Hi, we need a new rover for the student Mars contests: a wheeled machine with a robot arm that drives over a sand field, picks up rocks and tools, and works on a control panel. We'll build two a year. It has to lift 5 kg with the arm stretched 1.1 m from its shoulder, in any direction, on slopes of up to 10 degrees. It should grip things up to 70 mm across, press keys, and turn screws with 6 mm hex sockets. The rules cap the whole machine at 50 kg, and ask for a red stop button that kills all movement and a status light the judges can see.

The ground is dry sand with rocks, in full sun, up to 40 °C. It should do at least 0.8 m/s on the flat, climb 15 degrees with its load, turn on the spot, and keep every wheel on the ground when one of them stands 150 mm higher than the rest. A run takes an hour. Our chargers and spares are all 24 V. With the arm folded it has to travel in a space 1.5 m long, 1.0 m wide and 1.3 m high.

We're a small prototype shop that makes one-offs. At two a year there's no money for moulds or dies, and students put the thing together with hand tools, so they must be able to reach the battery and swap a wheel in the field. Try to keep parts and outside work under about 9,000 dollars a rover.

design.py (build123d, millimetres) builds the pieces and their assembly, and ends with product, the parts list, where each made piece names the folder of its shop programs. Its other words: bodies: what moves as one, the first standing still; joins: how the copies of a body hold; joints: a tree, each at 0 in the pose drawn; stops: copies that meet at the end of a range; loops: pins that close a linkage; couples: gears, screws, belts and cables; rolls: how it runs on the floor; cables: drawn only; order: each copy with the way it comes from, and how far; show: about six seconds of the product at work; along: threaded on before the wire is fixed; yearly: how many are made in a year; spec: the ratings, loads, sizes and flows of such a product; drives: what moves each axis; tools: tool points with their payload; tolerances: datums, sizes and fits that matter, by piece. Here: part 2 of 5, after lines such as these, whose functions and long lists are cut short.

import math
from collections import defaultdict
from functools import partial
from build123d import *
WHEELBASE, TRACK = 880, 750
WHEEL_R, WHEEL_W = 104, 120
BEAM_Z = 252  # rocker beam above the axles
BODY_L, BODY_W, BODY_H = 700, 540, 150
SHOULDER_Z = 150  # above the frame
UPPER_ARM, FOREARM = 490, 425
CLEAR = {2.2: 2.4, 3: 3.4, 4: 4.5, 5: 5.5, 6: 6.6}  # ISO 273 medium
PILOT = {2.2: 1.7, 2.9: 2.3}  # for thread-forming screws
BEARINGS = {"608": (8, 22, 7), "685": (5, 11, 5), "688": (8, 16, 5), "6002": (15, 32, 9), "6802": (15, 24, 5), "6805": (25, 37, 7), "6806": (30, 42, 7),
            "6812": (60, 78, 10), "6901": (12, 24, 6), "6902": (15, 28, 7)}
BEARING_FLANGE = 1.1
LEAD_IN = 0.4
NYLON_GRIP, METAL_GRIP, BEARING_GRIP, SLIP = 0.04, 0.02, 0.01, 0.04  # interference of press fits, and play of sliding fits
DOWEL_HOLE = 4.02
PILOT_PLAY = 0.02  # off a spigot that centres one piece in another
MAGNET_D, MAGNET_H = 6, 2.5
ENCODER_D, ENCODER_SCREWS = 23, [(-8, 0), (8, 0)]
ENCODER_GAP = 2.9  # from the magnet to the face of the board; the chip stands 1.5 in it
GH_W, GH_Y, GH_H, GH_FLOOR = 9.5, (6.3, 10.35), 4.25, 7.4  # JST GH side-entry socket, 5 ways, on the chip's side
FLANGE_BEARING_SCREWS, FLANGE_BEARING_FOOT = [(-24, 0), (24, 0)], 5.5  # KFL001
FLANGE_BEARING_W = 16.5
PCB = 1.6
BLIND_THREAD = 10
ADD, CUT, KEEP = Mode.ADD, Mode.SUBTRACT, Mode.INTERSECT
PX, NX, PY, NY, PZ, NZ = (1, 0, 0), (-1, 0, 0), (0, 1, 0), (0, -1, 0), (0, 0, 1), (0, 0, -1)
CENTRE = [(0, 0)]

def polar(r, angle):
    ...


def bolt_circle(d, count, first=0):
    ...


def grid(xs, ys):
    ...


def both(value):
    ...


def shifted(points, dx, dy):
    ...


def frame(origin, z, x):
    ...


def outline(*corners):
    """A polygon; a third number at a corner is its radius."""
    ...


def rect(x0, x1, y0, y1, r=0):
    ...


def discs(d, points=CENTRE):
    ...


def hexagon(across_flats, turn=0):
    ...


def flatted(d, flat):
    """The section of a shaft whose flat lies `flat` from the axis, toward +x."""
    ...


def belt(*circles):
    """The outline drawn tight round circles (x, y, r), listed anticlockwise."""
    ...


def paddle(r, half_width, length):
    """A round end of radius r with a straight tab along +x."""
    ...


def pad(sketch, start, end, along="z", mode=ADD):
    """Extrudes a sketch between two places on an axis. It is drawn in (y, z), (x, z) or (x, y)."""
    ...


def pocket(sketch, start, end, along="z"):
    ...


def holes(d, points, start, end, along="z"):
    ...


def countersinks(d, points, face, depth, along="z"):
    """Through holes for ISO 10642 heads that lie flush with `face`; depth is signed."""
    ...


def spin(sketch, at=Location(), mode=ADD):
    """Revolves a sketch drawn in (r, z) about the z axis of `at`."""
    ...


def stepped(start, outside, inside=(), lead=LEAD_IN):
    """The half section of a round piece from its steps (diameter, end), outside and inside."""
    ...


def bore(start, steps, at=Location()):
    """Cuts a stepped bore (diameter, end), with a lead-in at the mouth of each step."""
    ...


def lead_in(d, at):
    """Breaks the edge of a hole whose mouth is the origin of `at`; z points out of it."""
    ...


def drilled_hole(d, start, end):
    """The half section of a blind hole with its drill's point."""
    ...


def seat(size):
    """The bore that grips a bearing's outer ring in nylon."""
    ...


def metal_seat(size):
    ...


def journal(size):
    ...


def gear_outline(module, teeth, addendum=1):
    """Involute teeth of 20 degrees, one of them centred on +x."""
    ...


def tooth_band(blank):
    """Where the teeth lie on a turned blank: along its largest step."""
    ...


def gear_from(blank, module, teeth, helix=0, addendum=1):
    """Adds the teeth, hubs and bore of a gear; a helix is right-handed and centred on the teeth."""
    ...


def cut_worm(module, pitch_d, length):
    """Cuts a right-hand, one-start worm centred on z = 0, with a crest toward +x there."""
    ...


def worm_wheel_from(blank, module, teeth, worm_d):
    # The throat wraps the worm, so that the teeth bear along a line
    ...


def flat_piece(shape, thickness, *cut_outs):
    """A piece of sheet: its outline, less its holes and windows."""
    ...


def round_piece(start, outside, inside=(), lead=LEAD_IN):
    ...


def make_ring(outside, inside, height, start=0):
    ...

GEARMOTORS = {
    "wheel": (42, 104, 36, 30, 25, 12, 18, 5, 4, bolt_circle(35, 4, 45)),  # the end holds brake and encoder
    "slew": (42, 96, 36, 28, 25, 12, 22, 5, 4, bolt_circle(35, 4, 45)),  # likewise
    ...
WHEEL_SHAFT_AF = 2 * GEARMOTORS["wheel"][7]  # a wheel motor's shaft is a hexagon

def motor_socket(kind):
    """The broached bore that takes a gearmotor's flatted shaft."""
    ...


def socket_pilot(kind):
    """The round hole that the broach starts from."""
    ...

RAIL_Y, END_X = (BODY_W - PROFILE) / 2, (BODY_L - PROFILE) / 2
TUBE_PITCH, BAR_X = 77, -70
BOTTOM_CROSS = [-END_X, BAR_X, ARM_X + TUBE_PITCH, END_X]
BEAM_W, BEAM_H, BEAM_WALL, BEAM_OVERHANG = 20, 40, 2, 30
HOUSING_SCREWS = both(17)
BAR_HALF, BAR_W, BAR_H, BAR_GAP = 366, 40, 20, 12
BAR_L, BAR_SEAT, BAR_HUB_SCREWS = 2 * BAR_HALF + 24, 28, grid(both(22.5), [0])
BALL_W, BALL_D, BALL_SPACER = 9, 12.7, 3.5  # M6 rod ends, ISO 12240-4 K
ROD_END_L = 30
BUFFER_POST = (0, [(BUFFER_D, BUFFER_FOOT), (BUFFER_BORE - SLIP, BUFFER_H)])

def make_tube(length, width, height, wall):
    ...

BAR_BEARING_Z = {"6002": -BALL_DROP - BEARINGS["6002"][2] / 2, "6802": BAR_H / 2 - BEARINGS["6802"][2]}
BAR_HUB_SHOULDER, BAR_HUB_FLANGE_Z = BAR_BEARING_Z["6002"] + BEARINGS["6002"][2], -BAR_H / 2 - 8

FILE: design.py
BAR_HUB = (BAR_BEARING_Z["6002"], [(38, BAR_HUB_FLANGE_Z), (54, -BAR_H / 2), (BAR_SEAT - PILOT_PLAY, BAR_H / 2)],
           [(BEARINGS["6002"][1] - METAL_GRIP, BAR_HUB_SHOULDER), (28, BAR_HUB_SHOULDER + 1), (21, BAR_BEARING_Z["6802"]), (BEARINGS["6802"][1] - METAL_GRIP, BAR_H / 2)])
BRACE_T, BRACE_SPAN = 5, BOTTOM_CROSS[2] - BAR_X
BRACE_SCREWS = grid([0], both(30)) + grid([BRACE_SPAN], both(12))
STUD_GAP, STUD_THREAD = BAR_GAP - BRACE_T, 12
BAR_STUD = (BAR_HUB[0] - BAR_H / 2 - STUD_GAP, [(journal("6002"), -STUD_GAP), (17.6, 3 - STUD_GAP), (36, 0)])


def make_bar_hub():
    with BuildPart() as part:
        spin(stepped(*BAR_HUB))
        holes(4, BAR_HUB_SCREWS, BAR_HUB_FLANGE_Z, -BAR_H / 2)
    return part.part


def make_stud_brace():
    # Takes the stud's pull and its 28 N m to the next cross rail.
    shape = outline((-20, -40, 6), (14, -40, 6), (BRACE_SPAN + 10, -20, 4), (BRACE_SPAN + 10, 20, 4), (14, 40, 6), (-20, 40, 6))
    return flat_piece(shape, BRACE_T, discs(CLEAR[6]), discs(CLEAR[5], BRACE_SCREWS), belt((52, 0, 10), (BRACE_SPAN - 30, 0, 14)))


def make_bar_stud():
    with BuildPart() as part:
        spin(stepped(*BAR_STUD))
        holes(6, CENTRE, -STUD_THREAD, 0)
        holes(6, CENTRE, BAR_STUD[0], BAR_STUD[0] + STUD_THREAD)
    return part.part


def make_buffer_post():
    with BuildPart() as part:
        spin(stepped(*BUFFER_POST))
        holes(5, CENTRE, 0, BLIND_THREAD)
    return part.part


def make_rod_end():
    """The ball's centre is the origin, its pin lies along z and the shank along +x."""
    with BuildPart() as part:
        pad(discs(19), *both(3.4))
        spin(stepped(8, [(9, 22), (12, ROD_END_L)], [(0, ROD_END_L - 13), (6, ROD_END_L)], lead=0), Rot(0, 90, 0))
        Sphere(BALL_D / 2 + 0.05, mode=CUT)
    return part.part


def make_rod_ball():
    with BuildPart() as part:
        Sphere(BALL_D / 2)
        pad(discs(BALL_D + 1), *both(BALL_W / 2), mode=KEEP)
        holes(6.02, CENTRE, *both(BALL_W))
    return part.part


WASHER_T = 2


def make_end_washer():
    return flat_piece(discs(15), WASHER_T, discs(CLEAR[6]))


SHAFT_SPACER_D, SHAFT_SPACER_WALL = 16, 1.5
BALL_SPACER_BLANK = (0, [(9, BALL_SPACER)], [(6.2, BALL_SPACER)])
SHAFT_SPACER_L = TRACK / 2 - BEAM_W / 2 - FLANGE_BEARING_W - BODY_W / 2


def make_shaft_spacer():
    return make_ring(SHAFT_SPACER_D, SHAFT_SPACER_D - 2 * SHAFT_SPACER_WALL, SHAFT_SPACER_L)


def make_ball_spacer():
    return round_piece(*BALL_SPACER_BLANK, lead=0)


# ---------------------------------------------------------------- steering (the origin is the wheel's centre, +y is inboard)
STEER_M, STEER_TEETH, STEER_WORM_D, STEER_WORM_L = 1.5, 36, 25, 26
WORM_Y = (STEER_M * STEER_TEETH + STEER_WORM_D) / 2
BOX_HALF, BOX_OUT, BOX_IN, BOX_NOSE, RISER_HALF = 38, -34, 68, 60, 17
BOX_Z, SPLIT_Z, BOX_TOP, RISER_TOP = 166, 193, 228, BEAM_Z + 26
LOW_BEARING_Z, HIGH_BEARING_Z = 169, 209
SHAFT_TOP = HIGH_BEARING_Z + BEARINGS["6902"][2]
MAGNET_Z = SHAFT_TOP + 3  # an aluminium holder lifts the magnet clear of the steel of shaft and bearing.
HOLDER_D, HOLDER_STEM_D, HOLDER_STEM_L = 9, 6, 5
ENCODER_Z, WHEEL_PIN_Z = MAGNET_Z + MAGNET_H + ENCODER_GAP + PCB, 203.5
PLUG_ROOM = 20  # from the axis, for the encoder's plug.
MOTOR_PLATE, MOTOR_PLATE_T, MOTOR_FACE = 42, 3, 50
WORM_SEAT, WORM_SET_SCREW = 22, 38.5
WORM_FACE, WORM_SEAT_END = WORM_SEAT + BEARING_FLANGE + 0.05, WORM_SEAT + 7.5  # the flanges of its bearings take the worm's thrust
WORM_ROOM_D, GREASE_ROOM_W, SPLIT_DOWELS, SPLIT_DOWEL_L = 31, 26, [(32, -14), (-14, 62)], 16
DUCT_D, DUCT_Z = 9, SHAFT_TOP + 5  # the encoder's lead passes with its plug on.
SCREWS_FROM_TOP, SCREWS_FROM_BELOW = [(-28, 60), (34, 60), (-30, 20), (30, 20)], grid(both(29.5), [-26])
HEX_AF, HEX_Z, CORE_TOP = 19, 135, 163
LABYRINTH_D = 38
CORING, CORING_D = [polar(23.5, angle) for angle in (-180, -150, -120, -90, -60, -30, 0, 30, 150)], 10
STEER_WHEEL_WINDOWS, STEER_WINDOW_D = bolt_circle(37, 8), 8


def steering_half(hand, upper):
    """One half of the steering box; the motor and the beam leave toward hand * x."""
    plan = [(-BOX_HALF, BOX_OUT, 4), (BOX_HALF, BOX_OUT, 4), (BOX_HALF, 13, 16), (BOX_NOSE, 13, 3), (BOX_NOSE, BOX_IN, 4), (-BOX_HALF, BOX_IN, 4)]
    side = [(BOX_OUT, BOX_Z), (BOX_IN, BOX_Z), (BOX_IN, BOX_TOP, 3), (RISER_HALF, BOX_TOP, 14), (RISER_HALF, RISER_TOP, 4), (-RISER_HALF, RISER_TOP, 4), (-RISER_HALF, BOX_TOP, 13), (BOX_OUT, BOX_TOP, 3)]
    motor_d = GEARMOTORS["plain"][0]
    worm_bore = [(BEARINGS["688"][1], -WORM_FACE), (WORM_ROOM_D, WORM_FACE), (BEARINGS["6802"][1], WORM_SEAT_END), (21, 42.5), (35, MOTOR_FACE), (motor_d + 0.6, BOX_NOSE)]
    wheel_room = [(24, LOW_BEARING_Z), (seat("6902"), LOW_BEARING_Z + 7), (32, 184), (60, 201), (32, HIGH_BEARING_Z), (seat("6902"), SHAFT_TOP), (24.6, ENCODER_Z)]
    top, below, dowels = ([(hand * u, v) for u, v in row] for row in (SCREWS_FROM_TOP, SCREWS_FROM_BELOW, SPLIT_DOWELS))
    with BuildPart() as part:
        pad(outline(*[(hand * u, v, r) for u, v, r in plan]), SPLIT_Z, RISER_TOP if upper else BOX_Z)
        if upper:
            pad(outline(*side), *both(BOX_NOSE), "x", KEEP)
            pocket(rect(BOX_OUT, BOX_IN, BOX_TOP, RISER_TOP), hand * BOX_HALF, hand * BOX_NOSE, "x")
            pocket(rect(*both(BEAM_W / 2 + 0.15), BEAM_Z - BEAM_H / 2 - 0.15, BEAM_Z + BEAM_H / 2 + 0.15), -hand * (BEAM_OVERHANG + 1), hand * BOX_NOSE, "x")
            holes(CLEAR[4], [(u, BEAM_Z) for u in HOUSING_SCREWS], *both(RISER_HALF + 1), "y")
            holes(PILOT[2.2], ENCODER_SCREWS, ENCODER_Z, ENCODER_Z + 6.5)
            holes(DUCT_D, [(0, DUCT_Z)], ENCODER_D / 2 - 3, BOX_IN, "y")
            pocket(rect(*both(GH_W / 2 + 0.5), 0, PLUG_ROOM, 1), MAGNET_Z - 1, ENCODER_Z)
            holes(DOWEL_HOLE, dowels, SPLIT_Z, SPLIT_Z + SPLIT_DOWEL_L / 2 + 1)
        else:
            holes(4 - NYLON_GRIP, dowels, SPLIT_Z - SPLIT_DOWEL_L / 2, SPLIT_Z)
            spin(rect(LABYRINTH_D / 2 - 2, LABYRINTH_D / 2 + 2, BOX_Z, BOX_Z + 3), mode=CUT)
        bore(BOX_Z, wheel_room)
        holes(CORING_D, CORING, SPLIT_Z, BOX_TOP - 5 if upper else BOX_Z + 6)
        pocket(rect(*both(WORM_SEAT), WORM_Y - GREASE_ROOM_W / 2, WORM_Y + GREASE_ROOM_W / 2, 3), BOX_Z + 5, DUCT_Z - DUCT_D / 2 - 2.5)
        spin(stepped(-WORM_SEAT_END, worm_bore, lead=0), frame((0, WORM_Y, SPLIT_Z), (hand, 0, 0), PY), CUT)
        half = MOTOR_PLATE / 2 + 0.15
        pocket(rect(WORM_Y - half, WORM_Y + half, SPLIT_Z - half, SPLIT_Z + half), hand * (MOTOR_FACE - MOTOR_PLATE_T - 0.1), hand * (MOTOR_FACE + 0.1), "x")
        through, inserts, way = (top, below, 1) if upper else (below, top, -1)
        holes(CLEAR[4], through, SPLIT_Z, SPLIT_Z + way * 22)
        holes(8, through, SPLIT_Z + way * 22, RISER_TOP if upper else BOX_Z)
        holes(5, inserts, SPLIT_Z, SPLIT_Z + way * 10)
    return part.part


def make_steering_box_a():
    return steering_half(1, True)


def make_steering_box_b():
    return steering_half(-1, True)


def make_steering_pan_a():
    return steering_half(1, False)


def make_steering_pan_b():
    return steering_half(-1, False)


def make_cable_seal():
    return round_piece(-6, [(DUCT_D + 1, 0), (DUCT_D + 3, 1.5)], [(2.6, 1.5)], lead=0.9)


def make_motor_plate():
    _, _, _, _, pilot, *_, screws_at = GEARMOTORS["plain"]
    return flat_piece(rect(*both(MOTOR_PLATE / 2), *both(MOTOR_PLATE / 2), 1), MOTOR_PLATE_T, discs(pilot + 0.2), discs(CLEAR[3], bolt_circle(28, 4, 45)))


STEER_WORM = (-WORM_SEAT - 5, [(journal("688"), -WORM_SEAT), (10.4, -STEER_WORM_L / 2), (STEER_WORM_D + 2 * STEER_M, STEER_WORM_L / 2), (17.6, WORM_SEAT), (journal("6802"), 43)], [(0, -6), (8.02, 43)])


def make_steering_worm():
    with BuildPart() as part:
        spin(stepped(*STEER_WORM))
        cut_worm(STEER_M, STEER_WORM_D, STEER_WORM_L)
        holes(4, [(0, WORM_SET_SCREW)], 0, 8, "x")
    return part.part


STEER_WHEEL = (LOW_BEARING_Z + 7, [(19, SPLIT_Z - 6), (STEER_M * (STEER_TEETH + 2), SPLIT_Z + 6), (26, HIGH_BEARING_Z - 1), (19, HIGH_BEARING_Z)], [(15 + SLIP, HIGH_BEARING_Z)])


def make_steering_wheel():
    with BuildPart() as part:
        worm_wheel_from(STEER_WHEEL, STEER_M, STEER_TEETH, STEER_WORM_D)
        holes(4, [(0, WHEEL_PIN_Z)], *both(14), "x")
        holes(STEER_WINDOW_D, STEER_WHEEL_WINDOWS, *tooth_band(STEER_WHEEL))
    return part.part


HEX_CORNERS = 22
HUB_THREAD = 13
STEER_SHAFT = (HEX_Z, [(HEX_CORNERS, CORE_TOP), (18.6, LOW_BEARING_Z), (journal("6902"), SHAFT_TOP)], [(0, SHAFT_TOP - HOLDER_STEM_L - 1), (HOLDER_STEM_D, SHAFT_TOP)])
MAGNET_HOLDER = (SHAFT_TOP - HOLDER_STEM_L, [(HOLDER_STEM_D - SLIP, SHAFT_TOP), (HOLDER_D, MAGNET_Z + MAGNET_H)], [(0, MAGNET_Z), (MAGNET_D + 0.1, MAGNET_Z + MAGNET_H)])


def make_magnet_holder():
    return round_piece(*MAGNET_HOLDER, lead=0.3)


def make_steering_shaft():
    with BuildPart() as part:
        spin(stepped(*STEER_SHAFT))
        pad(hexagon(HEX_AF), HEX_Z, SHAFT_TOP, mode=KEEP)
        holes(6, CENTRE, HEX_Z, HEX_Z + HUB_THREAD)
        holes(4 - METAL_GRIP, [(0, WHEEL_PIN_Z)], *both(8), "y")
    return part.part


# ---------------------------------------------------------------- wheel bracket and drive
CORE_HALF, CORE_WEB, CORE_WALL, BRACKET_T = 20, 8, 6, 2
LEG_TOP, LEG_UNDER, LEG_IN, LEG_OUT, LUG_TOP, LEG_R = 151, 126, 77, 130, 62, 75
LEAD_CLIP_D, LEAD_CLIP_BORE = 14, 7.5  # it carries the wheel's leads, so that their slack hangs clear of the ground.
LEAD_CLIP = shifted([polar(LEG_R + 5, 45)], LEG_OUT - LEG_R, LEG_TOP - LEG_R)[0]
BRACKET_BOLTS = [(-16.5, 138), (66, 137), (107, 85), (88, 52), (119, 52)]


def bracket_outline(bottom):
    return outline((-23, LEG_TOP), (-23, LEG_UNDER), (LEG_IN, LEG_UNDER, 35), (LEG_IN, bottom), (LEG_OUT, bottom), (LEG_OUT, LEG_TOP, LEG_R))


def bracket_pockets():
    # What is hollowed out under the plates.
    w = CORE_WALL
    with BuildSketch() as sketch:
        add(outline((34, LEG_TOP - w), (34, LEG_UNDER + w), (LEG_IN + w, LEG_UNDER + w, 35 + w), (LEG_IN + w, LUG_TOP + w), (LEG_OUT - w, LUG_TOP + w), (LEG_OUT - w, LEG_TOP - w, LEG_R - w)))
        add(discs(3 * w, BRACKET_BOLTS[1:3]), mode=CUT)
    return sketch.sketch


def make_bracket_core():
    with BuildPart() as part:
        pad(bracket_outline(LUG_TOP), *both(CORE_HALF), "x")
        for side in both(1):
            pocket(bracket_pockets(), side * CORE_HALF, side * CORE_WEB / 2, "x")
        pad(rect(*both(CORE_HALF), -23, 29), LEG_TOP, LEG_TOP + 3)
        pad(rect(*both(29), *both(29), 3), LEG_TOP + 3, CORE_TOP)
        spin(rect(LABYRINTH_D / 2 - 1, LABYRINTH_D / 2 + 1, CORE_TOP, BOX_Z + 2))
        pocket(hexagon(HEX_AF + 0.2), HEX_Z, CORE_TOP)
        holes(CLEAR[6], CENTRE, LEG_UNDER, HEX_Z)
        holes(CLEAR[4], BRACKET_BOLTS[:3], *both(CORE_HALF), "x")
        pad(discs(LEAD_CLIP_D, [LEAD_CLIP]), *both(5), "x")
        holes(LEAD_CLIP_BORE, [LEAD_CLIP], *both(5), "x")
        pocket(Pos(*LEAD_CLIP) * Rot(0, 0, 45) * rect(0, LEAD_CLIP_D, *both(1.5)), *both(5), "x")
    return part.part


def make_bracket_plate():
    return flat_piece(bracket_outline(43), BRACKET_T, discs(CLEAR[4], BRACKET_BOLTS))


# Along the axle, z runs inboard from the wheel's centre.
# Hub, seal and bearings go in from the nose as one cartridge, which the cap keeps there. The motor's hexagon drives the hub over 15 mm, with 48 MPa on its flats at 12 N m;
# the motor's pilot has play, so that it centres on the hub before its screws are tightened.
NOSE_Z, OUTER_BEARING_Z, INNER_BEARING_Z, DRIVE_FACE, DRIVE_END, DRIVE_D = -10, -6, 13, 30, 150, 88
NOSE_R, BEARING_CAP_T, DRIVE_WALL = 26, 3, 3
DRIVE_SEAMS, DRIVE_VENTS = (DRIVE_END - 14, DRIVE_END - 34), [(-12, DRIVE_END - 24), (12, DRIVE_END - 24), (0, DRIVE_END - 56)]
COLLAR_Z, HUB_TIP = INNER_BEARING_Z + 5, DRIVE_FACE - 3
HUB_SOCKET_AF, HUB_SOCKET_Z = WHEEL_SHAFT_AF + SLIP, DRIVE_FACE - GEARMOTORS["wheel"][6] - 0.5
DISH_BOSS, DISH_FLOOR, DISH_BACK, HUB_HEX_Z = -39, -22, -14, -34


def make_drive_housing():
    d, _, _, _, pilot, _, _, _, screw, screws_at = GEARMOTORS["wheel"]
    outside = [(NOSE_R, NOSE_Z), (NOSE_R, 46), (DRIVE_D / 2, 68), (DRIVE_D / 2, DRIVE_END)]
    motor_room = [(d / 2 + 0.5, DRIVE_FACE), (d / 2 + 0.5, 52), (DRIVE_D / 2 - DRIVE_WALL, 72), (DRIVE_D / 2 - DRIVE_WALL, DRIVE_END)]
    seats = [(seat("6802"), COLLAR_Z), (21, HUB_TIP), (pilot + 0.2, DRIVE_FACE)]
    with BuildPart() as part:
        pad(rect(*both(CORE_HALF), -LUG_TOP, -DRIVE_D / 2 + 8), LEG_IN, LEG_OUT)
        spin(outline((0, NOSE_Z), *outside, (0, DRIVE_END)))
        pocket(rect(*both(CORE_HALF - CORE_WALL), BRACKET_BOLTS[3][0] + CORE_WALL, BRACKET_BOLTS[4][0] - CORE_WALL, 3), -LUG_TOP, -DRIVE_D / 2 - 1, "y")
        spin(outline((0, DRIVE_FACE), *motor_room, (0, DRIVE_END)), mode=CUT)
        bore(NOSE_Z, seats)
        holes(CLEAR[4], [(-z, y) for y, z in BRACKET_BOLTS[3:]], *both(CORE_HALF), "x")
        holes(CLEAR[screw], screws_at, NOSE_Z, DRIVE_FACE)
        holes(6, DRIVE_VENTS, *both(DRIVE_D), "x")
        for z in DRIVE_SEAMS:
            spin(outline((DRIVE_D / 2 - 0.5, z), (DRIVE_D / 2, z - 0.5), (DRIVE_D / 2, z + 0.5)), mode=CUT)
    return part.part


def make_bearing_cap():
    with BuildPart() as part:
        pad(discs(2 * NOSE_R), 0, BEARING_CAP_T)
        holes(19, CENTRE, 0, BEARING_CAP_T)
        countersinks(4, GEARMOTORS["wheel"][-1], BEARING_CAP_T, -BEARING_CAP_T)
    return part.part


BEARING_SPACER = (OUTER_BEARING_Z + 5, [(23.8, INNER_BEARING_Z)], [(21, INNER_BEARING_Z)])


def make_bearing_spacer():
    return round_piece(*BEARING_SPACER, lead=0.3)


WHEEL_HUB = (HUB_HEX_Z, [(HEX_CORNERS, DISH_BACK), (17, OUTER_BEARING_Z), (journal("6802"), HUB_TIP)], [(0, HUB_SOCKET_Z - 5), (WHEEL_SHAFT_AF + 0.2, HUB_TIP)])


def make_wheel_hub():
    with BuildPart() as part:
        spin(stepped(*WHEEL_HUB))
        pad(hexagon(HEX_AF), HUB_HEX_Z, HUB_TIP, mode=KEEP)
        holes(6, CENTRE, HUB_HEX_Z, HUB_HEX_Z + HUB_THREAD)
        pocket(hexagon(HUB_SOCKET_AF), HUB_SOCKET_Z, HUB_TIP)
    return part.part


HUB_COLLAR = (COLLAR_Z, [(17.6, COLLAR_Z + 1), (19.5, HUB_TIP)], [(journal("6802") - 0.03, HUB_TIP)])


def make_hub_collar():
    return round_piece(*HUB_COLLAR)


RIM_R, DISH_R, RIM_T, TYRE_EDGE, TYRE_CROWN, TYRE_WALL = 88, 75, 3, 91, 99, 2.4
RIBS, RIB_W, RIDGE_R = 24, 3, WHEEL_R - 2  # the ribs stand proud of the middle ridge, so that they catch an edge
RIM_SCREWS = bolt_circle(165, 6, 15)
RIM_Z = -WHEEL_W / 2
COVER_T, COVER_DISH, COVER_HOLE_R = 2, 10, 34


def barrel(edge, crown):
    with BuildSketch() as sketch:
        with BuildLine():
            ThreePointArc((edge, RIM_Z), (crown, 0), (edge, -RIM_Z))
            Polyline((edge, -RIM_Z), (0, -RIM_Z), (0, RIM_Z), (edge, RIM_Z))
        make_face()
    return sketch.sketch

def tyre_rib():
    """One cross rib, from the shoulder to the middle, drawn in (r, z)."""
    with BuildSketch() as sketch:
        with BuildLine():
            ThreePointArc((TYRE_EDGE + 4, -RIM_Z - 4), (WHEEL_R - 2.3, WHEEL_W / 4), (WHEEL_R, 0))
            Polyline((WHEEL_R, 0), (TYRE_EDGE - 1, 0), (TYRE_EDGE - 1, -RIM_Z - 0.5), (TYRE_EDGE + 4, -RIM_Z - 4))
        make_face()
    return sketch.sketch


def make_tyre():
    ledge, step = DISH_R + 3.5, RIM_Z + 2 * RIM_T
    wall = TYRE_CROWN - TYRE_WALL
    with BuildSketch() as room:
        with BuildLine():
            ThreePointArc((wall - 3, step + 20), (wall, 0), (wall - 5.5, -RIM_Z - 9))
            Polyline((wall - 5.5, -RIM_Z - 9), (ledge, -RIM_Z - 9), (ledge, -RIM_Z), (0, -RIM_Z), (0, RIM_Z), (RIM_R + 0.3, RIM_Z), (RIM_R + 0.3, step), (ledge, step), (ledge, step + 5), (wall - 3, step + 20))
        make_face()
    rib = Solid.extrude(Pos(0, RIB_W / 2) * Plane.XZ.location * tyre_rib().face(), (0, -RIB_W, 0))
    with BuildPart() as part:
        spin(barrel(TYRE_EDGE, TYRE_CROWN))
        spin(outline((TYRE_CROWN - 1, -4), (RIDGE_R, -1.5), (RIDGE_R, 1.5), (TYRE_CROWN - 1, 4)))
        add([Rot(0, 0, 180 * k / RIBS) * Rot(180 * (k % 2), 0, 0) * rib for k in range(2 * RIBS)])
        spin(room.sketch, mode=CUT)
        holes(PILOT[2.9], RIM_SCREWS, step, step + 8)
        holes(PILOT[2.9], RIM_SCREWS, -RIM_Z - 9, -RIM_Z)
    return part.part


def make_dish():
    lip = RIM_Z + RIM_T
    with BuildPart() as part:
        spin(outline((0, DISH_BOSS), (14, DISH_BOSS, 4), (22, DISH_FLOOR, 4), (50, DISH_FLOOR, 8), (DISH_R, lip), (RIM_R, lip), (RIM_R, lip + RIM_T), (DISH_R + 3, lip + RIM_T), (51, DISH_BACK), (0, DISH_BACK)))
        pocket(hexagon(HEX_AF + 0.2), HUB_HEX_Z, DISH_BACK)
        holes(CLEAR[6], CENTRE, DISH_BOSS, HUB_HEX_Z)
        holes(CLEAR[3], RIM_SCREWS, lip, lip + RIM_T)
    return part.part


def make_rim_ring():
    return flat_piece(discs(2 * RIM_R), RIM_T, discs(2 * DISH_R), discs(CLEAR[3], RIM_SCREWS))


def make_wheel_cover():
    inside = [(TYRE_EDGE - 1, 0), (DISH_R - 1, 0), (COVER_HOLE_R, -COVER_DISH)]
    with BuildPart() as part:
        spin(outline(*inside, *shifted(inside[::-1], 0, COVER_T)))
        holes(CLEAR[3], RIM_SCREWS, 0, COVER_T)
    return part.part


# ---------------------------------------------------------------- platform and turntable (z = 0 is the top of the frame)
SPACER_H, TUBE_W, TUBE_H, TUBE_WALL, PLATFORM_T = 16, 20, 10, 1.5, 4
PLATFORM_Z = SPACER_H + TUBE_H
PLATFORM_TOP = PLATFORM_Z + PLATFORM_T
TUBE_BOLTS = [-RAIL_Y, -95, 95, RAIL_Y]
PLATFORM_BOLTS = grid(both(TUBE_PITCH), TUBE_BOLTS) + grid([0], both(RAIL_Y))
TUBE_SCREWS = grid(both(TUBE_PITCH), both(30)) + grid([0], both(150))  # from inside the tubes: they tie the plate down beside the ring.
CAPPED_BOLTS, CAP_H = [(-TUBE_PITCH, -RAIL_Y), (TUBE_PITCH, RAIL_Y)], 15
RAISED_BOLTS, RAISED_H = grid((0, TUBE_PITCH), [-RAIL_Y]), 10
SPIGOT_D = 8  # rises through the tube to its top wall.
PLATFORM_SPACER = (0, [(14, SPACER_H), (SPIGOT_D, PLATFORM_Z - TUBE_WALL)], [(CLEAR[5], PLATFORM_Z - TUBE_WALL)])
PLATFORM_CAP = (0, [(14, CAP_H)], [(CLEAR[5], CAP_H)])
SLEW_BORE, SLEW_RACE, SLEW_D, SLEW_H = 55, 86, 120, 15  # crossed-roller ring RU85.
SLEW_INNER_BOLTS, SLEW_OUTER_BOLTS = bolt_circle(65, 8, 22.5), bolt_circle(105, 8, 22.5)
SLEW_TOP, SLEW_COUNTERBORE = PLATFORM_TOP + SLEW_H, 5.4
SLEW_DOWELS = bolt_circle(SLEW_D + 4.02, 3)  # three pins centre the ring.
TURN_M, TURN_TEETH, TURN_PINION_TEETH, TURN_GEAR_T = 2, 105, 17, 12
TURN_MOTOR_ANGLE, TURN_PILOT_HOLE = 107, GEARMOTORS["slew"][4]
TURN_MOTOR = polar(TURN_M * (TURN_TEETH + TURN_PINION_TEETH) / 2, TURN_MOTOR_ANGLE)
TURN_GEAR_SCREWS, TURN_GEAR_DOWELS = bolt_circle(184, 6), bolt_circle(184, 2, 90)
DISC_D, DISC_Z, DISC_TOP = 206, SLEW_TOP + 4, SLEW_TOP + 12
PEDESTAL_H = 8
DISC_NOSE_Z = PLATFORM_Z + PEDESTAL_H + PCB + ENCODER_GAP + 0.5  # the magnet sits in a nose, and the encoder's socket has room beside it.
DISC = (DISC_NOSE_Z, [(HOLDER_D, SLEW_TOP - 3), (SLEW_BORE - 0.03, SLEW_TOP), (80, DISC_Z), (DISC_D, DISC_TOP)], [(MAGNET_D + 0.1, DISC_NOSE_Z + MAGNET_H), (0, DISC_TOP)])
TURN_PINION = (PLATFORM_TOP + 1, [(20, DISC_Z - TURN_GEAR_T - 0.5), (TURN_M * (TURN_PINION_TEETH + 2), DISC_Z - 0.5)], [(socket_pilot("slew"), DISC_Z - 0.5)])
HOOD_SCREWS, HOOD_H = [(130, y) for y in both(26)], 22  # along and across the line to the motor


def make_platform_spacer():
    return round_piece(*PLATFORM_SPACER)


def make_platform_cap():
    return round_piece(*PLATFORM_CAP, lead=0)


def tube_screw_holes():
    return sorted({(y, 0) for _, y in TUBE_SCREWS})


def make_platform_tube():
    with BuildPart() as part:
        add(make_tube(BODY_W, TUBE_W, TUBE_H, TUBE_WALL))
        holes(CLEAR[5], [(y, 0) for y in TUBE_BOLTS], *both(TUBE_H))
        holes(CLEAR[4], tube_screw_holes(), 0, TUBE_H)
        holes(SPIGOT_D + 0.2, [(y, 0) for y in TUBE_BOLTS] + tube_screw_holes(), -TUBE_H, 0)
        holes(PILOT[2.2], ENCODER_SCREWS, 0, TUBE_H)
    return part.part


def platform_holes():
    """Those of the motor's screws, and those of the hood's."""
    return shifted(GEARMOTORS["slew"][-1], *TURN_MOTOR), turned_by(HOOD_SCREWS, TURN_MOTOR_ANGLE)


def make_platform():
    motor, hood = platform_holes()
    return flat_piece(rect(*both(TUBE_PITCH + TUBE_W / 2), *both(BODY_W / 2), 3), PLATFORM_T, discs(SLEW_RACE + 2), discs(CLEAR[5], PLATFORM_BOLTS + SLEW_OUTER_BOLTS),
                      discs(TURN_PILOT_HOLE, [TURN_MOTOR]), discs(CLEAR[4], motor), discs(CLEAR[3], hood), discs(4, TUBE_SCREWS), discs(4 - METAL_GRIP, SLEW_DOWELS))


def make_slew_inner_ring():
    with BuildPart() as part:
        spin(stepped(0, [(SLEW_RACE, SLEW_H)], [(SLEW_BORE, SLEW_H)]))
        holes(5, SLEW_INNER_BOLTS, 0, SLEW_H)
    return part.part


def make_slew_outer_ring():
    with BuildPart() as part:
        spin(stepped(0, [(SLEW_D, SLEW_H)], [(SLEW_RACE + 0.4, SLEW_H)]))
        holes(CLEAR[5], SLEW_OUTER_BOLTS, 0, SLEW_H)
        holes(9.5, SLEW_OUTER_BOLTS, SLEW_H - SLEW_COUNTERBORE, SLEW_H)
    return part.part


def make_pinion_hood():
    # Keeps fingers and leads out of the turntable's mesh.
    with BuildPart() as part:
        pad(rect(100, 148, *both(31), 6), 0, HOOD_H)
        holes(TURN_M * (TURN_TEETH + 2) + 4, CENTRE, 0, HOOD_H)
        holes(44, [(math.hypot(*TURN_MOTOR), 0)], 0, HOOD_H - 2.4)
        holes(PILOT[2.9], HOOD_SCREWS, 0, 11)
    return part.part


def make_encoder_pedestal():
    with BuildPart() as part:
        pad(rect(*both(13), *both(TUBE_W / 2), 3), 0, PEDESTAL_H)
        holes(CLEAR[2.2], ENCODER_SCREWS, 0, PEDESTAL_H)
    return part.part


def make_turntable_disc():
    with BuildPart() as part:
        spin(stepped(*DISC))
        holes(CLEAR[5], SLEW_INNER_BOLTS, DISC[0], DISC_TOP)
        holes(5, [(x, side * FOOT_SCREW_Y) for x in FOOT_SCREWS for side in both(1)], DISC_Z, DISC_TOP)
        holes(4, TURN_GEAR_SCREWS, DISC_Z, DISC_TOP)
        holes(4 - METAL_GRIP, TURN_GEAR_DOWELS, DISC_Z, DISC_TOP)
    return part.part


TURN_GEAR_BORE = 164


def make_turntable_gear():
    with BuildPart() as part:
        pad(gear_outline(TURN_M, TURN_TEETH), 0, TURN_GEAR_T)
        holes(TURN_GEAR_BORE, CENTRE, 0, TURN_GEAR_T)
        holes(CLEAR[4], TURN_GEAR_SCREWS, 0, TURN_GEAR_T)
        holes(DOWEL_HOLE, TURN_GEAR_DOWELS, 0, TURN_GEAR_T)
    return part.part


def make_turntable_pinion():
    with BuildPart() as part:
        gear_from(TURN_PINION, TURN_M, TURN_PINION_TEETH)
        pocket(flatted(*motor_socket("slew")), TURN_PINION[0], DISC_Z)
    return part.part


# ---------------------------------------------------------------- cycloidal reducer, alike at shoulder and elbow
# z runs outward from the plate that carries it
DRUM_D, DRUM_SPIGOT, PLATE_T = 136, 90, 4
DRUM_SCREWS = bolt_circle(122, 10)
COVER_SCREWS, RING_SCREWS = DRUM_SCREWS[2::2], DRUM_SCREWS[1::2]
DRUM_DOWELS, DRUM_DOWEL_L, CLOCKING_HOLE = bolt_circle(122, 2, 90), 45, 4.1  # they line up the cover, and only clock ring and mid plate
PINS, PIN_CIRCLE, PIN_D, THROW = 41, 100, 5, 0.9
LOBES = PINS - 1
LOBE_PLAY, PIN_SEAT, PIN_L = 0.06, PIN_D + 0.02, 15.8  # needle rollers, DIN 5402-3
RING_Z, DISC_ROOM, RING_BORE = 27, 16, 99
RING_SPIGOT, RING_SPIGOT_L = RING_BORE - PILOT_PLAY, 2  # housing and mid plate centre in the ring's bore, and keep its pins between them
RING_FOOT, RING_T = RING_Z - RING_SPIGOT_L, DISC_ROOM + 2 * RING_SPIGOT_L
RING_CORES, RING_CORE_D = bolt_circle(121, 10, 9.6) + bolt_circle(121, 10, -9.6), 9
DISC_T, FIRST_DISC_Z, SECOND_DISC_Z = 7, 27.5, 35.5
MID_Z, MID_T = RING_Z + DISC_ROOM, 6
GUARD_Z, GUARD_T, DRUM_COVER_T = MID_Z + MID_T, 10, 3
DRUM_COVER_Z = GUARD_Z + GUARD_T
# The main bearings stand back to back on a rib of the housing. The link's bolts clamp their inner rings and a spacer between the shoulders of carrier and hub,
# which are CLAMP_GAP apart; the spacer is faced to take up the bearings' play
MAIN_W, MAIN_RIB, MAIN_SHOULDER, MAIN_SEAT, CLAMP_GAP = BEARINGS["6812"][2], 2, 64, BEARINGS["6812"][1] - 0.03, 0.2
MAIN_Z = (-MAIN_W, MAIN_RIB)
MAIN_TOP, CARRIER_FACE = MAIN_Z[1] + MAIN_W, MAIN_Z[0] + CLAMP_GAP
# The pins are pressed to the floor of blind seats: 85 MPa at the mouth under the rated torque and 110 at the peak, against 115 or more of grip. The bushes roll on them
DRIVE_PIN_D, DRIVE_PIN_L, DRIVE_BUSH_D, DRIVE_PIN_GRIP = 10, 28, 12, 0.03
DRIVE_PIN_Z = SECOND_DISC_Z + DISC_T - DRIVE_PIN_L
DISC_HOLE_D = DRIVE_BUSH_D + 2 * THROW + 0.1
DRIVE_PIN_TURN = 90 / LOBES  # a quarter of a lobe, so that one disc is the other turned over
DRIVE_PINS = bolt_circle(71, 6, DRIVE_PIN_TURN)
CARRIER_CORES, CARRIER_CORE_D = bolt_circle(72, 6, DRIVE_PIN_TURN + 30), 14
DISC_WINDOWS, DISC_WINDOW_D = bolt_circle(68, 6, DRIVE_PIN_TURN + 30), 16
LINK_BOLTS, LINK_PILOT = bolt_circle(48, 6, 30), 34
LINK_SPIGOT, LINK_SPIGOT_L = LINK_PILOT - 0.03, 1.9  # hub, spacer and idler axle each centre in the bore of a link plate
LINK_DOWELS, LINK_DOWEL_HOLE, LINK_DOWEL_FLOOR = bolt_circle(48, 2), 5.02, 5.5  # they carry the joint's torque
SPUR_TEETH, SPUR_PINION_TEETH = 104, 24
MOTOR_OFFSET = (SPUR_TEETH + SPUR_PINION_TEETH) / 2
HUB_TEETH, HUB_END, HUB_D = 104, -41, 60
HUB_CORES, HUB_CORE_D = [p for p in bolt_circle(46, 6) if abs(p[1]) > 1], 10
BEARING_HOUSING = (MAIN_Z[0], [(DRUM_SPIGOT - 0.1, 0), (DRUM_D, RING_FOOT), (RING_SPIGOT, RING_Z)], [(MAIN_SEAT, 0), (74, MAIN_RIB), (MAIN_SEAT, MAIN_TOP), (92, RING_Z)])
RING_SPACER = (0, [(MAIN_SHOULDER, MAIN_RIB)], [(BEARINGS["6812"][0] + 0.1, MAIN_RIB)])
HOUSING_CORE_ANGLES, HOUSING_CORE_L = [-54, -18, 18, 54], RING_FOOT - 2.5  # and those opposite
FOOT_BEARING_Z, SPUR_GEAR_Z = FIRST_DISC_Z - 1 - BEARINGS["6901"][2], MID_Z + BEARINGS["6901"][2]
SPUR_GEAR_TOP = SPUR_GEAR_Z + 7
ECCENTRIC_SEAT = BEARINGS["6901"][1] - METAL_GRIP
CARRIER = (MAIN_Z[0] - 3, [(LINK_SPIGOT, CARRIER_FACE), (journal("6812"), MAIN_TOP), (MAIN_SHOULDER, MAIN_TOP + 1), (91, RING_Z)],
           [(28, FOOT_BEARING_Z - 3), (21, FOOT_BEARING_Z), (ECCENTRIC_SEAT, RING_Z)])
CARRIER_THREAD = 18
OUTPUT_HUB = (HUB_END - LINK_SPIGOT_L, [(LINK_SPIGOT, HUB_END), (HUB_D, MAIN_Z[0] - 7), (HUB_TEETH + 2, MAIN_Z[0] - 1), (MAIN_SHOULDER, MAIN_Z[0])], [(30, MAIN_Z[0] - 4), (LINK_PILOT, MAIN_Z[0])])
CAM_D, GEAR_SEAT_D, GEAR_FLAT = journal("6806"), 10, 4
ECCENTRIC = (FOOT_BEARING_Z, [(journal("6901"), FIRST_DISC_Z - 1), (15, FIRST_DISC_Z), (CAM_D + 2 * THROW + 0.4, SECOND_DISC_Z + DISC_T), (15, MID_Z), (journal("6901"), SPUR_GEAR_Z),
                              (GEAR_SEAT_D - SLIP, SPUR_GEAR_TOP), (5, DRUM_COVER_Z + 13)])
SPUR_GEAR = (SPUR_GEAR_Z, [(15, SPUR_GEAR_Z + 1), (SPUR_TEETH + 2, SPUR_GEAR_TOP)])
SPUR_WINDOWS, SPUR_WINDOW_D = bolt_circle(58, 6), 22
SPUR_PINION_Z = (GUARD_Z + 0.5, DRUM_COVER_Z - 0.5)
ARM_PILOT_HOLE = GEARMOTORS["braked"][4] + 0.02
SENSOR_TEETH, SENSOR_ANGLE = 18, 18  # the teeth of the output hub turn a multi-turn absolute encoder
SENSOR_AT, SENSOR_Z = polar((HUB_TEETH + SENSOR_TEETH) / 2, SENSOR_ANGLE), (MAIN_Z[0] - 22, MAIN_Z[0] - 8)
SENSOR_FOOT, SENSOR_FOOT_T = (77, 10), 16
SENSOR_SCREWS = shifted(grid([0], both(9)), *SENSOR_FOOT)


def turned_by(points, angle):
    return [polar(math.hypot(x, y), math.degrees(math.atan2(y, x)) + angle) for x, y in points]


def pear():
    return belt((0, 0, DRUM_D / 2), (MOTOR_OFFSET, 0, 29))


def housing_core(angle):
    """A pocket between two screws."""
    with BuildSketch() as sketch:
        with PolarLocations(56.5, 1, angle):
            RectangleRounded(18, 26, 6.5)
    return sketch.sketch


def make_bearing_housing():
    with BuildPart() as part:
        spin(stepped(*BEARING_HOUSING))
        holes(4, DRUM_SCREWS, 0, RING_FOOT)
        holes(4 - METAL_GRIP, DRUM_DOWELS, 0, RING_FOOT)
        for angle, side in grid(HOUSING_CORE_ANGLES, (0, 180)):
            pocket(housing_core(angle + side), 0, HOUSING_CORE_L)
    return part.part


def make_ring_spacer():
    return round_piece(*RING_SPACER, lead=0)


def make_pin_ring():
    return flat_piece(discs(DRUM_D), RING_T, discs(RING_BORE), discs(PIN_SEAT, bolt_circle(PIN_CIRCLE, PINS)), discs(CLEAR[4], DRUM_SCREWS[1:]), discs(CLOCKING_HOLE, DRUM_DOWELS),
                      discs(RING_CORE_D, RING_CORES))


def lobe_point(angle):
    """A point of the disc's rim: the path of a pin's centre, less the pin's radius."""
    t, r = math.radians(angle), PIN_CIRCLE / 2
    dx, dy = -r * math.sin(t) + THROW * PINS * math.sin(PINS * t), r * math.cos(t) - THROW * PINS * math.cos(PINS * t)
    inward = (PIN_D / 2 + LOBE_PLAY) / math.hypot(dx, dy)
    return r * math.cos(t) - THROW * math.cos(PINS * t) - inward * dy, r * math.sin(t) - THROW * math.sin(PINS * t) + inward * dx


LOBE_ARCS = [(-0.06, 0, 0.06), (0.06, 0.13, 0.22), (0.22, 0.5, 0.78), (0.78, 0.87, 0.94)]  # in lobes, from a root


def lobe_arcs():
    return [[lobe_point((lobe + share) * 360 / LOBES) for share in arc] for lobe in range(LOBES) for arc in LOBE_ARCS]


def make_cycloid_disc():
    with BuildPart() as part:
        pad(Face(Wire([Edge.make_three_point_arc(*arc) for arc in lobe_arcs()])), 0, DISC_T)
        holes(metal_seat("6806"), CENTRE, 0, DISC_T)
        lead_in(metal_seat("6806"), Pos(0, 0, DISC_T))
        holes(DISC_HOLE_D, DRIVE_PINS, 0, DISC_T)
        holes(DISC_WINDOW_D, DISC_WINDOWS, 0, DISC_T)
    return part.part


def make_carrier():
    with BuildPart() as part:
        spin(stepped(*CARRIER))
        holes(5, LINK_BOLTS, CARRIER_FACE, CARRIER_FACE + CARRIER_THREAD)
        holes(DRIVE_PIN_D - DRIVE_PIN_GRIP, DRIVE_PINS, DRIVE_PIN_Z, RING_Z)
        holes(CARRIER_CORE_D, CARRIER_CORES, DRIVE_PIN_Z, RING_Z)
        for x, y in LINK_DOWELS:
            spin(drilled_hole(5 - METAL_GRIP, CARRIER_FACE, LINK_DOWEL_FLOOR), Pos(x, y), CUT)
    return part.part


def make_output_hub():
    with BuildPart() as part:
        gear_from(OUTPUT_HUB, 1, HUB_TEETH)
        holes(CLEAR[5], LINK_BOLTS, HUB_END, MAIN_Z[0])
        holes(LINK_DOWEL_HOLE, LINK_DOWELS, HUB_END, MAIN_Z[0])
        holes(HUB_CORE_D, HUB_CORES, HUB_END, MAIN_Z[0])
    return part.part


CAMS = [(THROW, FIRST_DISC_Z), (-THROW, SECOND_DISC_Z)]


def make_eccentric_shaft():
    with BuildPart() as part:
        spin(stepped(*ECCENTRIC, lead=0.3))
        for throw, z in CAMS:
            pocket(discs(2 * CAM_D) - discs(CAM_D, [(throw, 0)]), z, z + DISC_T)
        pocket(rect(GEAR_FLAT - SLIP / 2, GEAR_SEAT_D, *both(GEAR_SEAT_D)), SPUR_GEAR_Z, SPUR_GEAR_TOP)
    return part.part


def make_spur_gear():
    with BuildPart() as part:
        gear_from(SPUR_GEAR, 1, SPUR_TEETH)
        pocket(flatted(GEAR_SEAT_D, GEAR_FLAT), SPUR_GEAR_Z, SPUR_GEAR_TOP)
        holes(SPUR_WINDOW_D, SPUR_WINDOWS, SPUR_GEAR_Z, SPUR_GEAR_TOP)
    return part.part


def make_pinion(teeth, width, kind):
    """A module 1 pinion: the flat of a gearmotor's shaft drives it, and retaining compound keeps it there."""
    with BuildPart() as part:
        pad(gear_outline(1, teeth), 0, width)
        pocket(flatted(*motor_socket(kind)), 0, width)
    return part.part


def make_spur_pinion():
    return make_pinion(SPUR_PINION_TEETH, SPUR_PINION_Z[1] - SPUR_PINION_Z[0], "braked")


def mid_plate_blank():
    return flat_piece(pear(), MID_T, discs(10, [(MOTOR_OFFSET, 0)]))


def make_mid_plate():
    with BuildPart() as part:
        add(mid_plate_blank())
        pocket(discs(2 * DRUM_D), 0, RING_SPIGOT_L)
        spin(outline((0, 0), (RING_SPIGOT / 2 - LEAD_IN, 0), (RING_SPIGOT / 2, LEAD_IN), (RING_SPIGOT / 2, RING_SPIGOT_L), (0, RING_SPIGOT_L)))
        holes(ECCENTRIC_SEAT, CENTRE, 0, MID_T)
        holes(CLEAR[4], COVER_SCREWS, 0, MID_T)
        holes(CLOCKING_HOLE, DRUM_DOWELS, 0, MID_T)
        countersinks(4, RING_SCREWS, MID_T, -MID_T)
        lead_in(ECCENTRIC_SEAT, Pos(0, 0, MID_T))
    return part.part


def make_gear_guard():
    with BuildPart() as part:
        pad(belt((0, 0, DRUM_D / 2 - 1), (MOTOR_OFFSET, 0, 28)), 0, GUARD_T)
        pocket(belt((0, 0, SPUR_TEETH / 2 + 3), (MOTOR_OFFSET, 0, 20)), 0, GUARD_T)
        holes(CLEAR[4], COVER_SCREWS + DRUM_DOWELS, 0, GUARD_T)
    return part.part


def make_drum_cover():
    screws_at = GEARMOTORS["braked"][-1]
    with BuildPart() as part:
        add(flat_piece(pear(), DRUM_COVER_T, discs(6.5), discs(3, [(0, y) for y in both(15)] + RING_SCREWS), discs(ARM_PILOT_HOLE, [(MOTOR_OFFSET, 0)]), discs(CLEAR[4], COVER_SCREWS),
                       discs(DOWEL_HOLE, DRUM_DOWELS)))
        countersinks(3, shifted(screws_at, MOTOR_OFFSET, 0), 0, DRUM_COVER_T)
    return part.part


def make_joint_encoder():
    low, high = SENSOR_Z
    with BuildPart() as part:
        pad(discs(22, [SENSOR_AT]), low, high)
        pad(belt((*SENSOR_AT, 6), (*SENSOR_FOOT, 3.5)), low, high)
        pad(Pos(*SENSOR_FOOT) * rect(*both(4), *both(13), 2), -PLATE_T - SENSOR_FOOT_T, -PLATE_T)
        holes(4.1, [SENSOR_AT], high - 5, high)
        holes(CLEAR[3], SENSOR_SCREWS, low, -PLATE_T)
    return part.part


def make_joint_encoder_pinion():
    low, high = tooth_band(OUTPUT_HUB)
    with BuildPart() as part:
        pad(gear_outline(1, SENSOR_TEETH), low, high)
        pad(discs(4), SENSOR_Z[1] - 4.5, low)
    return part.part


# ---------------------------------------------------------------- shoulder uprights, upper arm and forearm
UPRIGHT_Y, FOOT_IN, FOOT_SCREW_Y, FOOT_SCREWS = 75, 42, 52, (-50, -25, 25, 50)
UPRIGHT_H = SHOULDER_Z - DISC_TOP
STRAP, STRAP_HALF, STRAP_SCREWS_AT = (8, 30), UPRIGHT_Y - PLATE_T, [(62, -58), (62, -42)]
ARM_RAIL, ARM_RAIL_Y, ARM_RAIL_OFFSET, ARM_RAIL_ENDS = 12, 40, 32, (58, UPPER_ARM - 70)
ARM_HALF = ARM_RAIL_OFFSET + ARM_RAIL / 2
SHOULDER_TAB, ELBOW_TAB = 134, 133
SHOULDER_PLATE_SCREWS, ELBOW_PLATE_SCREWS, TIE_SCREWS = (66, 96, 126), (80, 124), (81, 111)
# Dowels, pressed in the rails and flush with the plates, carry each joint's torque into its links
SHOULDER_DOWELS, ELBOW_DOWELS, FORE_DOWELS = (74, 118), (91, 113), (56,)
SPARE_HOLES = (102, 140, 156, 205)  # from the elbow
SHOULDER_SPACER_L = 2 * (ARM_RAIL_Y - ARM_RAIL / 2 - PLATE_T)
FORE_RAIL, FORE_RAIL_OFFSET, FORE_RAIL_ENDS = 10, 17, (38, FOREARM - 74)
FORE_HALF, FORE_TAB, FORE_PLATE_SCREWS, FORE_PLATE_R = FORE_RAIL_OFFSET + FORE_RAIL / 2, 74, (46, 66), 33
ELBOW_BEARING_TURN = 45
IDLER_FLANGE_T = 5
IDLER = (-LINK_SPIGOT_L, [(LINK_SPIGOT, 0), (HUB_D, IDLER_FLANGE_T), (16, 37 - FLANGE_BEARING_W), (11.98, 39)])


def reducer_seat(turn):
    """The openings of a plate that carries a reducer whose motor lies at that angle, seen from the reducer."""
    return [discs(DRUM_SPIGOT), discs(CLEAR[4], turned_by(DRUM_SCREWS, turn)), discs(3, turned_by(SENSOR_SCREWS, turn))]


def idler_seat(turn):
    return [discs(30), discs(CLEAR[6], turned_by(FLANGE_BEARING_SCREWS, turn))]


def make_upright(openings, side):
    """Drawn about the shoulder axis, seen from outside; the foot turns inward, to -z."""
    t, r, foot = PLATE_T, DRUM_D / 2, FOOT_IN - UPRIGHT_Y
    with BuildPart() as part:
        pad(outline((0, 0), (-UPRIGHT_H, 0, 2 * t), (-UPRIGHT_H, foot), (t - UPRIGHT_H, foot), (t - UPRIGHT_H, -t, t), (0, -t)), *both(r), "x")
        pad(discs(DRUM_D), -t, 0)
        for sketch in openings:
            pocket(sketch, -t, 0)
        holes(CLEAR[4], strap_holes(side), -t, 0)
        holes(CLEAR[5], [(x, FOOT_SCREW_Y - UPRIGHT_Y) for x in FOOT_SCREWS], -UPRIGHT_H, t - UPRIGHT_H, "y")
    return part.part


def strap_holes(side):
    return [(-side * x, z) for x, z in STRAP_SCREWS_AT]


def make_drive_upright():
    return make_upright(reducer_seat(-90), -1)


def make_idler_upright():
    return make_upright(idler_seat(0), 1)


def strap_threads():
    middle = sum(z for _, z in STRAP_SCREWS_AT) / 2
    return [(0, z - middle) for _, z in STRAP_SCREWS_AT]


def make_upright_strap():
    with BuildPart() as part:
        pad(rect(*both(STRAP[0] / 2), *both(STRAP[1] / 2)), *both(STRAP_HALF), "x")
        for end in both(1):
            holes(4, strap_threads(), end * STRAP_HALF, end * (STRAP_HALF - BLIND_THREAD), "x")
    return part.part


def arm_rail_holes():
    return [*SHOULDER_PLATE_SCREWS, *[UPPER_ARM - x for x in ELBOW_PLATE_SCREWS + SPARE_HOLES]]


def arm_rail_dowels():
    return grid([*SHOULDER_DOWELS, *[UPPER_ARM - x for x in ELBOW_DOWELS]], [0])


def make_arm_rail():
    with BuildPart() as part:
        pad(rect(*both(ARM_RAIL / 2), *both(ARM_RAIL / 2)), *ARM_RAIL_ENDS, "x")
        holes(4, [(x, 0) for x in arm_rail_holes()], *both(ARM_RAIL), "y")
        holes(4, [(x, 0) for x in TIE_SCREWS], *both(ARM_RAIL))
        holes(4 - METAL_GRIP, arm_rail_dowels(), *both(ARM_RAIL), "y")
    return part.part


def make_shoulder_plate():
    shape = belt((0, 0, ARM_HALF), (SHOULDER_TAB - 2, 2 - ARM_HALF, 2), (SHOULDER_TAB - 2, ARM_HALF - 2, 2))
    return flat_piece(shape, PLATE_T, discs(LINK_PILOT), discs(CLEAR[5], LINK_BOLTS), discs(LINK_DOWEL_HOLE, LINK_DOWELS), discs(CLEAR[4], grid(SHOULDER_PLATE_SCREWS, both(ARM_RAIL_OFFSET))),
                      discs(DOWEL_HOLE, grid(SHOULDER_DOWELS, both(ARM_RAIL_OFFSET))))


def make_tie_plate():
    return flat_piece(rect(TIE_SCREWS[0] - 12, TIE_SCREWS[1] + 12, *both(ARM_RAIL_Y + ARM_RAIL / 2), 2), 3, discs(CLEAR[4], grid(TIE_SCREWS, both(ARM_RAIL_Y))))


SPACER_CORES, SPACER_CORE_D = bolt_circle(46, 6), 10


def link_spacer_blank(length):
    end = length + LINK_SPIGOT_L
    return -LINK_SPIGOT_L, [(LINK_SPIGOT, 0), (HUB_D, length), (LINK_SPIGOT, end)], [(30, end)]


def make_link_spacer(length):
    with BuildPart() as part:
        spin(stepped(*link_spacer_blank(length)))
        holes(CLEAR[5], LINK_BOLTS, 0, length)
        holes(SPACER_CORE_D, SPACER_CORES, 0, length)
    return part.part


def make_shoulder_spacer():
    return make_link_spacer(SHOULDER_SPACER_L)


def make_elbow_spacer():
    return make_link_spacer(FORE_RAIL)


def make_idler_axle():
    with BuildPart() as part:
        spin(stepped(*IDLER))
        holes(CLEAR[5], LINK_BOLTS, 0, IDLER_FLANGE_T)
    return part.part


def make_elbow_plate(openings):
    screws_at = grid(ELBOW_PLATE_SCREWS, both(ARM_RAIL_OFFSET))
    return flat_piece(paddle(DRUM_D / 2, ARM_HALF, ELBOW_TAB), PLATE_T, discs(CLEAR[4], screws_at), discs(4, grid(SPARE_HOLES[:1], both(ARM_RAIL_OFFSET))), *openings)


def make_elbow_drive_plate():
    return make_elbow_plate([*reducer_seat(0), discs(4, turned_by(DRUM_SCREWS, 18)), discs(DOWEL_HOLE, grid(ELBOW_DOWELS, both(ARM_RAIL_OFFSET)))])


def make_elbow_idler_plate():
    return make_elbow_plate(idler_seat(ELBOW_BEARING_TURN))


def make_forearm_plate():
    return flat_piece(paddle(FORE_PLATE_R, FORE_HALF + 1, FORE_TAB), PLATE_T, discs(LINK_PILOT), discs(CLEAR[5], LINK_BOLTS), discs(LINK_DOWEL_HOLE, LINK_DOWELS),
                      discs(CLEAR[4], grid(FORE_PLATE_SCREWS, both(FORE_RAIL_OFFSET))), discs(LINK_DOWEL_HOLE, grid(FORE_DOWELS, both(FORE_RAIL_OFFSET))))


def forearm_rail_seats():
    return grid([FOREARM + x for x in WRIST_BOLTS], [0])


def make_forearm_rail():
    with BuildPart() as part:
        pad(rect(*both(FORE_RAIL / 2), *both(FORE_RAIL / 2)), *FORE_RAIL_ENDS, "x")
        holes(CLEAR[4], grid(FORE_PLATE_SCREWS, [0]), *both(FORE_RAIL), "y")
        holes(5 - METAL_GRIP, grid(FORE_DOWELS, [0]), *both(FORE_RAIL), "y")
        holes(WRIST_SEAT, forearm_rail_seats(), *both(FORE_RAIL), "y")
    return part.part


# ---------------------------------------------------------------- wrist (the origin is the pitch axis, x runs toward the tool)
SERVO, SERVO_HALF, HORN_D, HORN_Y = (-71, 19), 20, 27, 27
SERVO_BRAKE_D, SERVO_BRAKE_L = 20, 24  # on the tail of its motor.
HORN_L, HORN_SLOT_W, HORN_KEY_Y = 40, HORN_D + 0.05, 23.5  # each horn is a bar that slides into a slot in the yoke: its flanks carry the torque.
SERVO_SCREWS, HORN_SCREWS = grid((-62, -46), both(16)), bolt_circle(19, 4, 45)
WRIST_BOLTS, WRIST_PLATE, WRIST_PLATE_T = (-100, -81), (-107, -28), 3
# Each bolt clamps plate, spacer, rail, spacer and plate, metal on metal
WRIST_SEAT, WRIST_SPIGOT_L, WRIST_SPACER_D, WRIST_SPACER_L = 6, 2.5, 9, SERVO_HALF - FORE_RAIL / 2
WRIST_SPACER = (-WRIST_SPIGOT_L, [(WRIST_SEAT - PILOT_PLAY, 0), (WRIST_SPACER_D, WRIST_SPACER_L), (WRIST_SEAT - PILOT_PLAY, WRIST_SPACER_L + WRIST_SPIGOT_L)], [(4.1, WRIST_SPACER_L + WRIST_SPIGOT_L)])
WRIST_BOARD, WRIST_BOARD_X, SHELF_T, BOSS_H = (78, 40), -62, 2.5, 3
WRIST_BOARD_SCREWS = grid(both(WRIST_BOARD[0] / 2 - 3.5), both(WRIST_BOARD[1] / 2 - 3.5))
WRIST_PORTS = {"arm": (-34, 0), "servo": (-20, 15.5), "roll": (-8, -16), "grip": (34.5, 0), "angle": (25.5, 8.5)}
WRIST_BOARD_Z = FORE_HALF + SHELF_T + BOSS_H
SLOT_RELIEF, SLOT_RELIEF_W = 6, 4  # run-out for the cutter that finishes the flanks.
YOKE_HALF, YOKE_Y, YOKE_END, YOKE_FLARE, HORN_WEB = 22, 37, -22, 58, 5
CASE_X, CASE_WALL, CASE_END, LID_END, CASE_R = 58, 68, 84, 93, 51
ROLL_TEETH, SMALL_PINION_TEETH, SMALL_PINION_W = 90, 42, 8
ROLL_MOTOR_ANGLE = -126  # to the far side, so that it passes the forearm
ROLL_MOTOR = polar((ROLL_TEETH + SMALL_PINION_TEETH) / 2, ROLL_MOTOR_ANGLE)
ROLL_MOTOR_FACE, ROLL_BEARINGS = 65, (61, CASE_END)
LID_SCREWS = grid(both(52), both(14)) + [polar(58, ROLL_MOTOR_ANGLE + 32)]
LID_DOWELS, LID_DOWEL_L = grid(both(52.5), [0]), 16
ROLL_FLANGE, ROLL_FLANGE_SCREWS, ROLL_BORE = 100, bolt_circle(38, 4, 45), 16  # the grip motor's plug passes through the bore
ROLL_ENCODER_SCREWS = grid([0], both(22))
ROLL_SHAFT = (ROLL_BEARINGS[0], [(journal("6805"), CASE_END + 7), (28.5, LID_END + 1), (50, ROLL_FLANGE)], [(ROLL_BORE, ROLL_FLANGE)])
ROLL_GEAR = (CASE_WALL, [(28.5, 69.5), (ROLL_TEETH + 2, 76), (38, CASE_END - 1), (28.5, CASE_END)], [(25 + SLIP, CASE_END)])

ROLL_SET_SCREW, ROLL_FLAT = 79.5, 11.5
SMALL_PILOT_HOLE = GEARMOTORS["small"][4] + 0.05


def make_servo():
    with BuildPart() as part:
        pad(outline((SERVO[0], -FORE_HALF, 2), (SERVO[1], -FORE_HALF, 12), (SERVO[1], FORE_HALF, 12), (SERVO[0], FORE_HALF, 2)), *both(SERVO_HALF), "y")
        pad(discs(SERVO_BRAKE_D), SERVO[0] - SERVO_BRAKE_L, SERVO[0], "x")
        holes(12.1, CENTRE, *both(SERVO_HALF), "y")
        for side in both(1):
            holes(3, SERVO_SCREWS, side * SERVO_HALF, side * (SERVO_HALF - 7), "y")
    return part.part


def make_servo_horn():
    with BuildPart() as part:
        pad(discs(12), *both(HORN_Y), "y")
        for side in both(1):
            pad(rect(*both(HORN_L / 2), *both(HORN_D / 2), 2), side * (SERVO_HALF + 0.3), side * HORN_Y, "y")
            holes(3, HORN_SCREWS, side * (SERVO_HALF + 0.3), side * HORN_Y, "y")
    return part.part


def make_wrist_plate():
    return flat_piece(rect(*WRIST_PLATE, *both(FORE_HALF + 1), 3), WRIST_PLATE_T, discs(CLEAR[3], SERVO_SCREWS), discs(WRIST_SEAT, grid(WRIST_BOLTS, both(FORE_RAIL_OFFSET))))


def make_wrist_spacer():
    return round_piece(*WRIST_SPACER, lead=0.2)
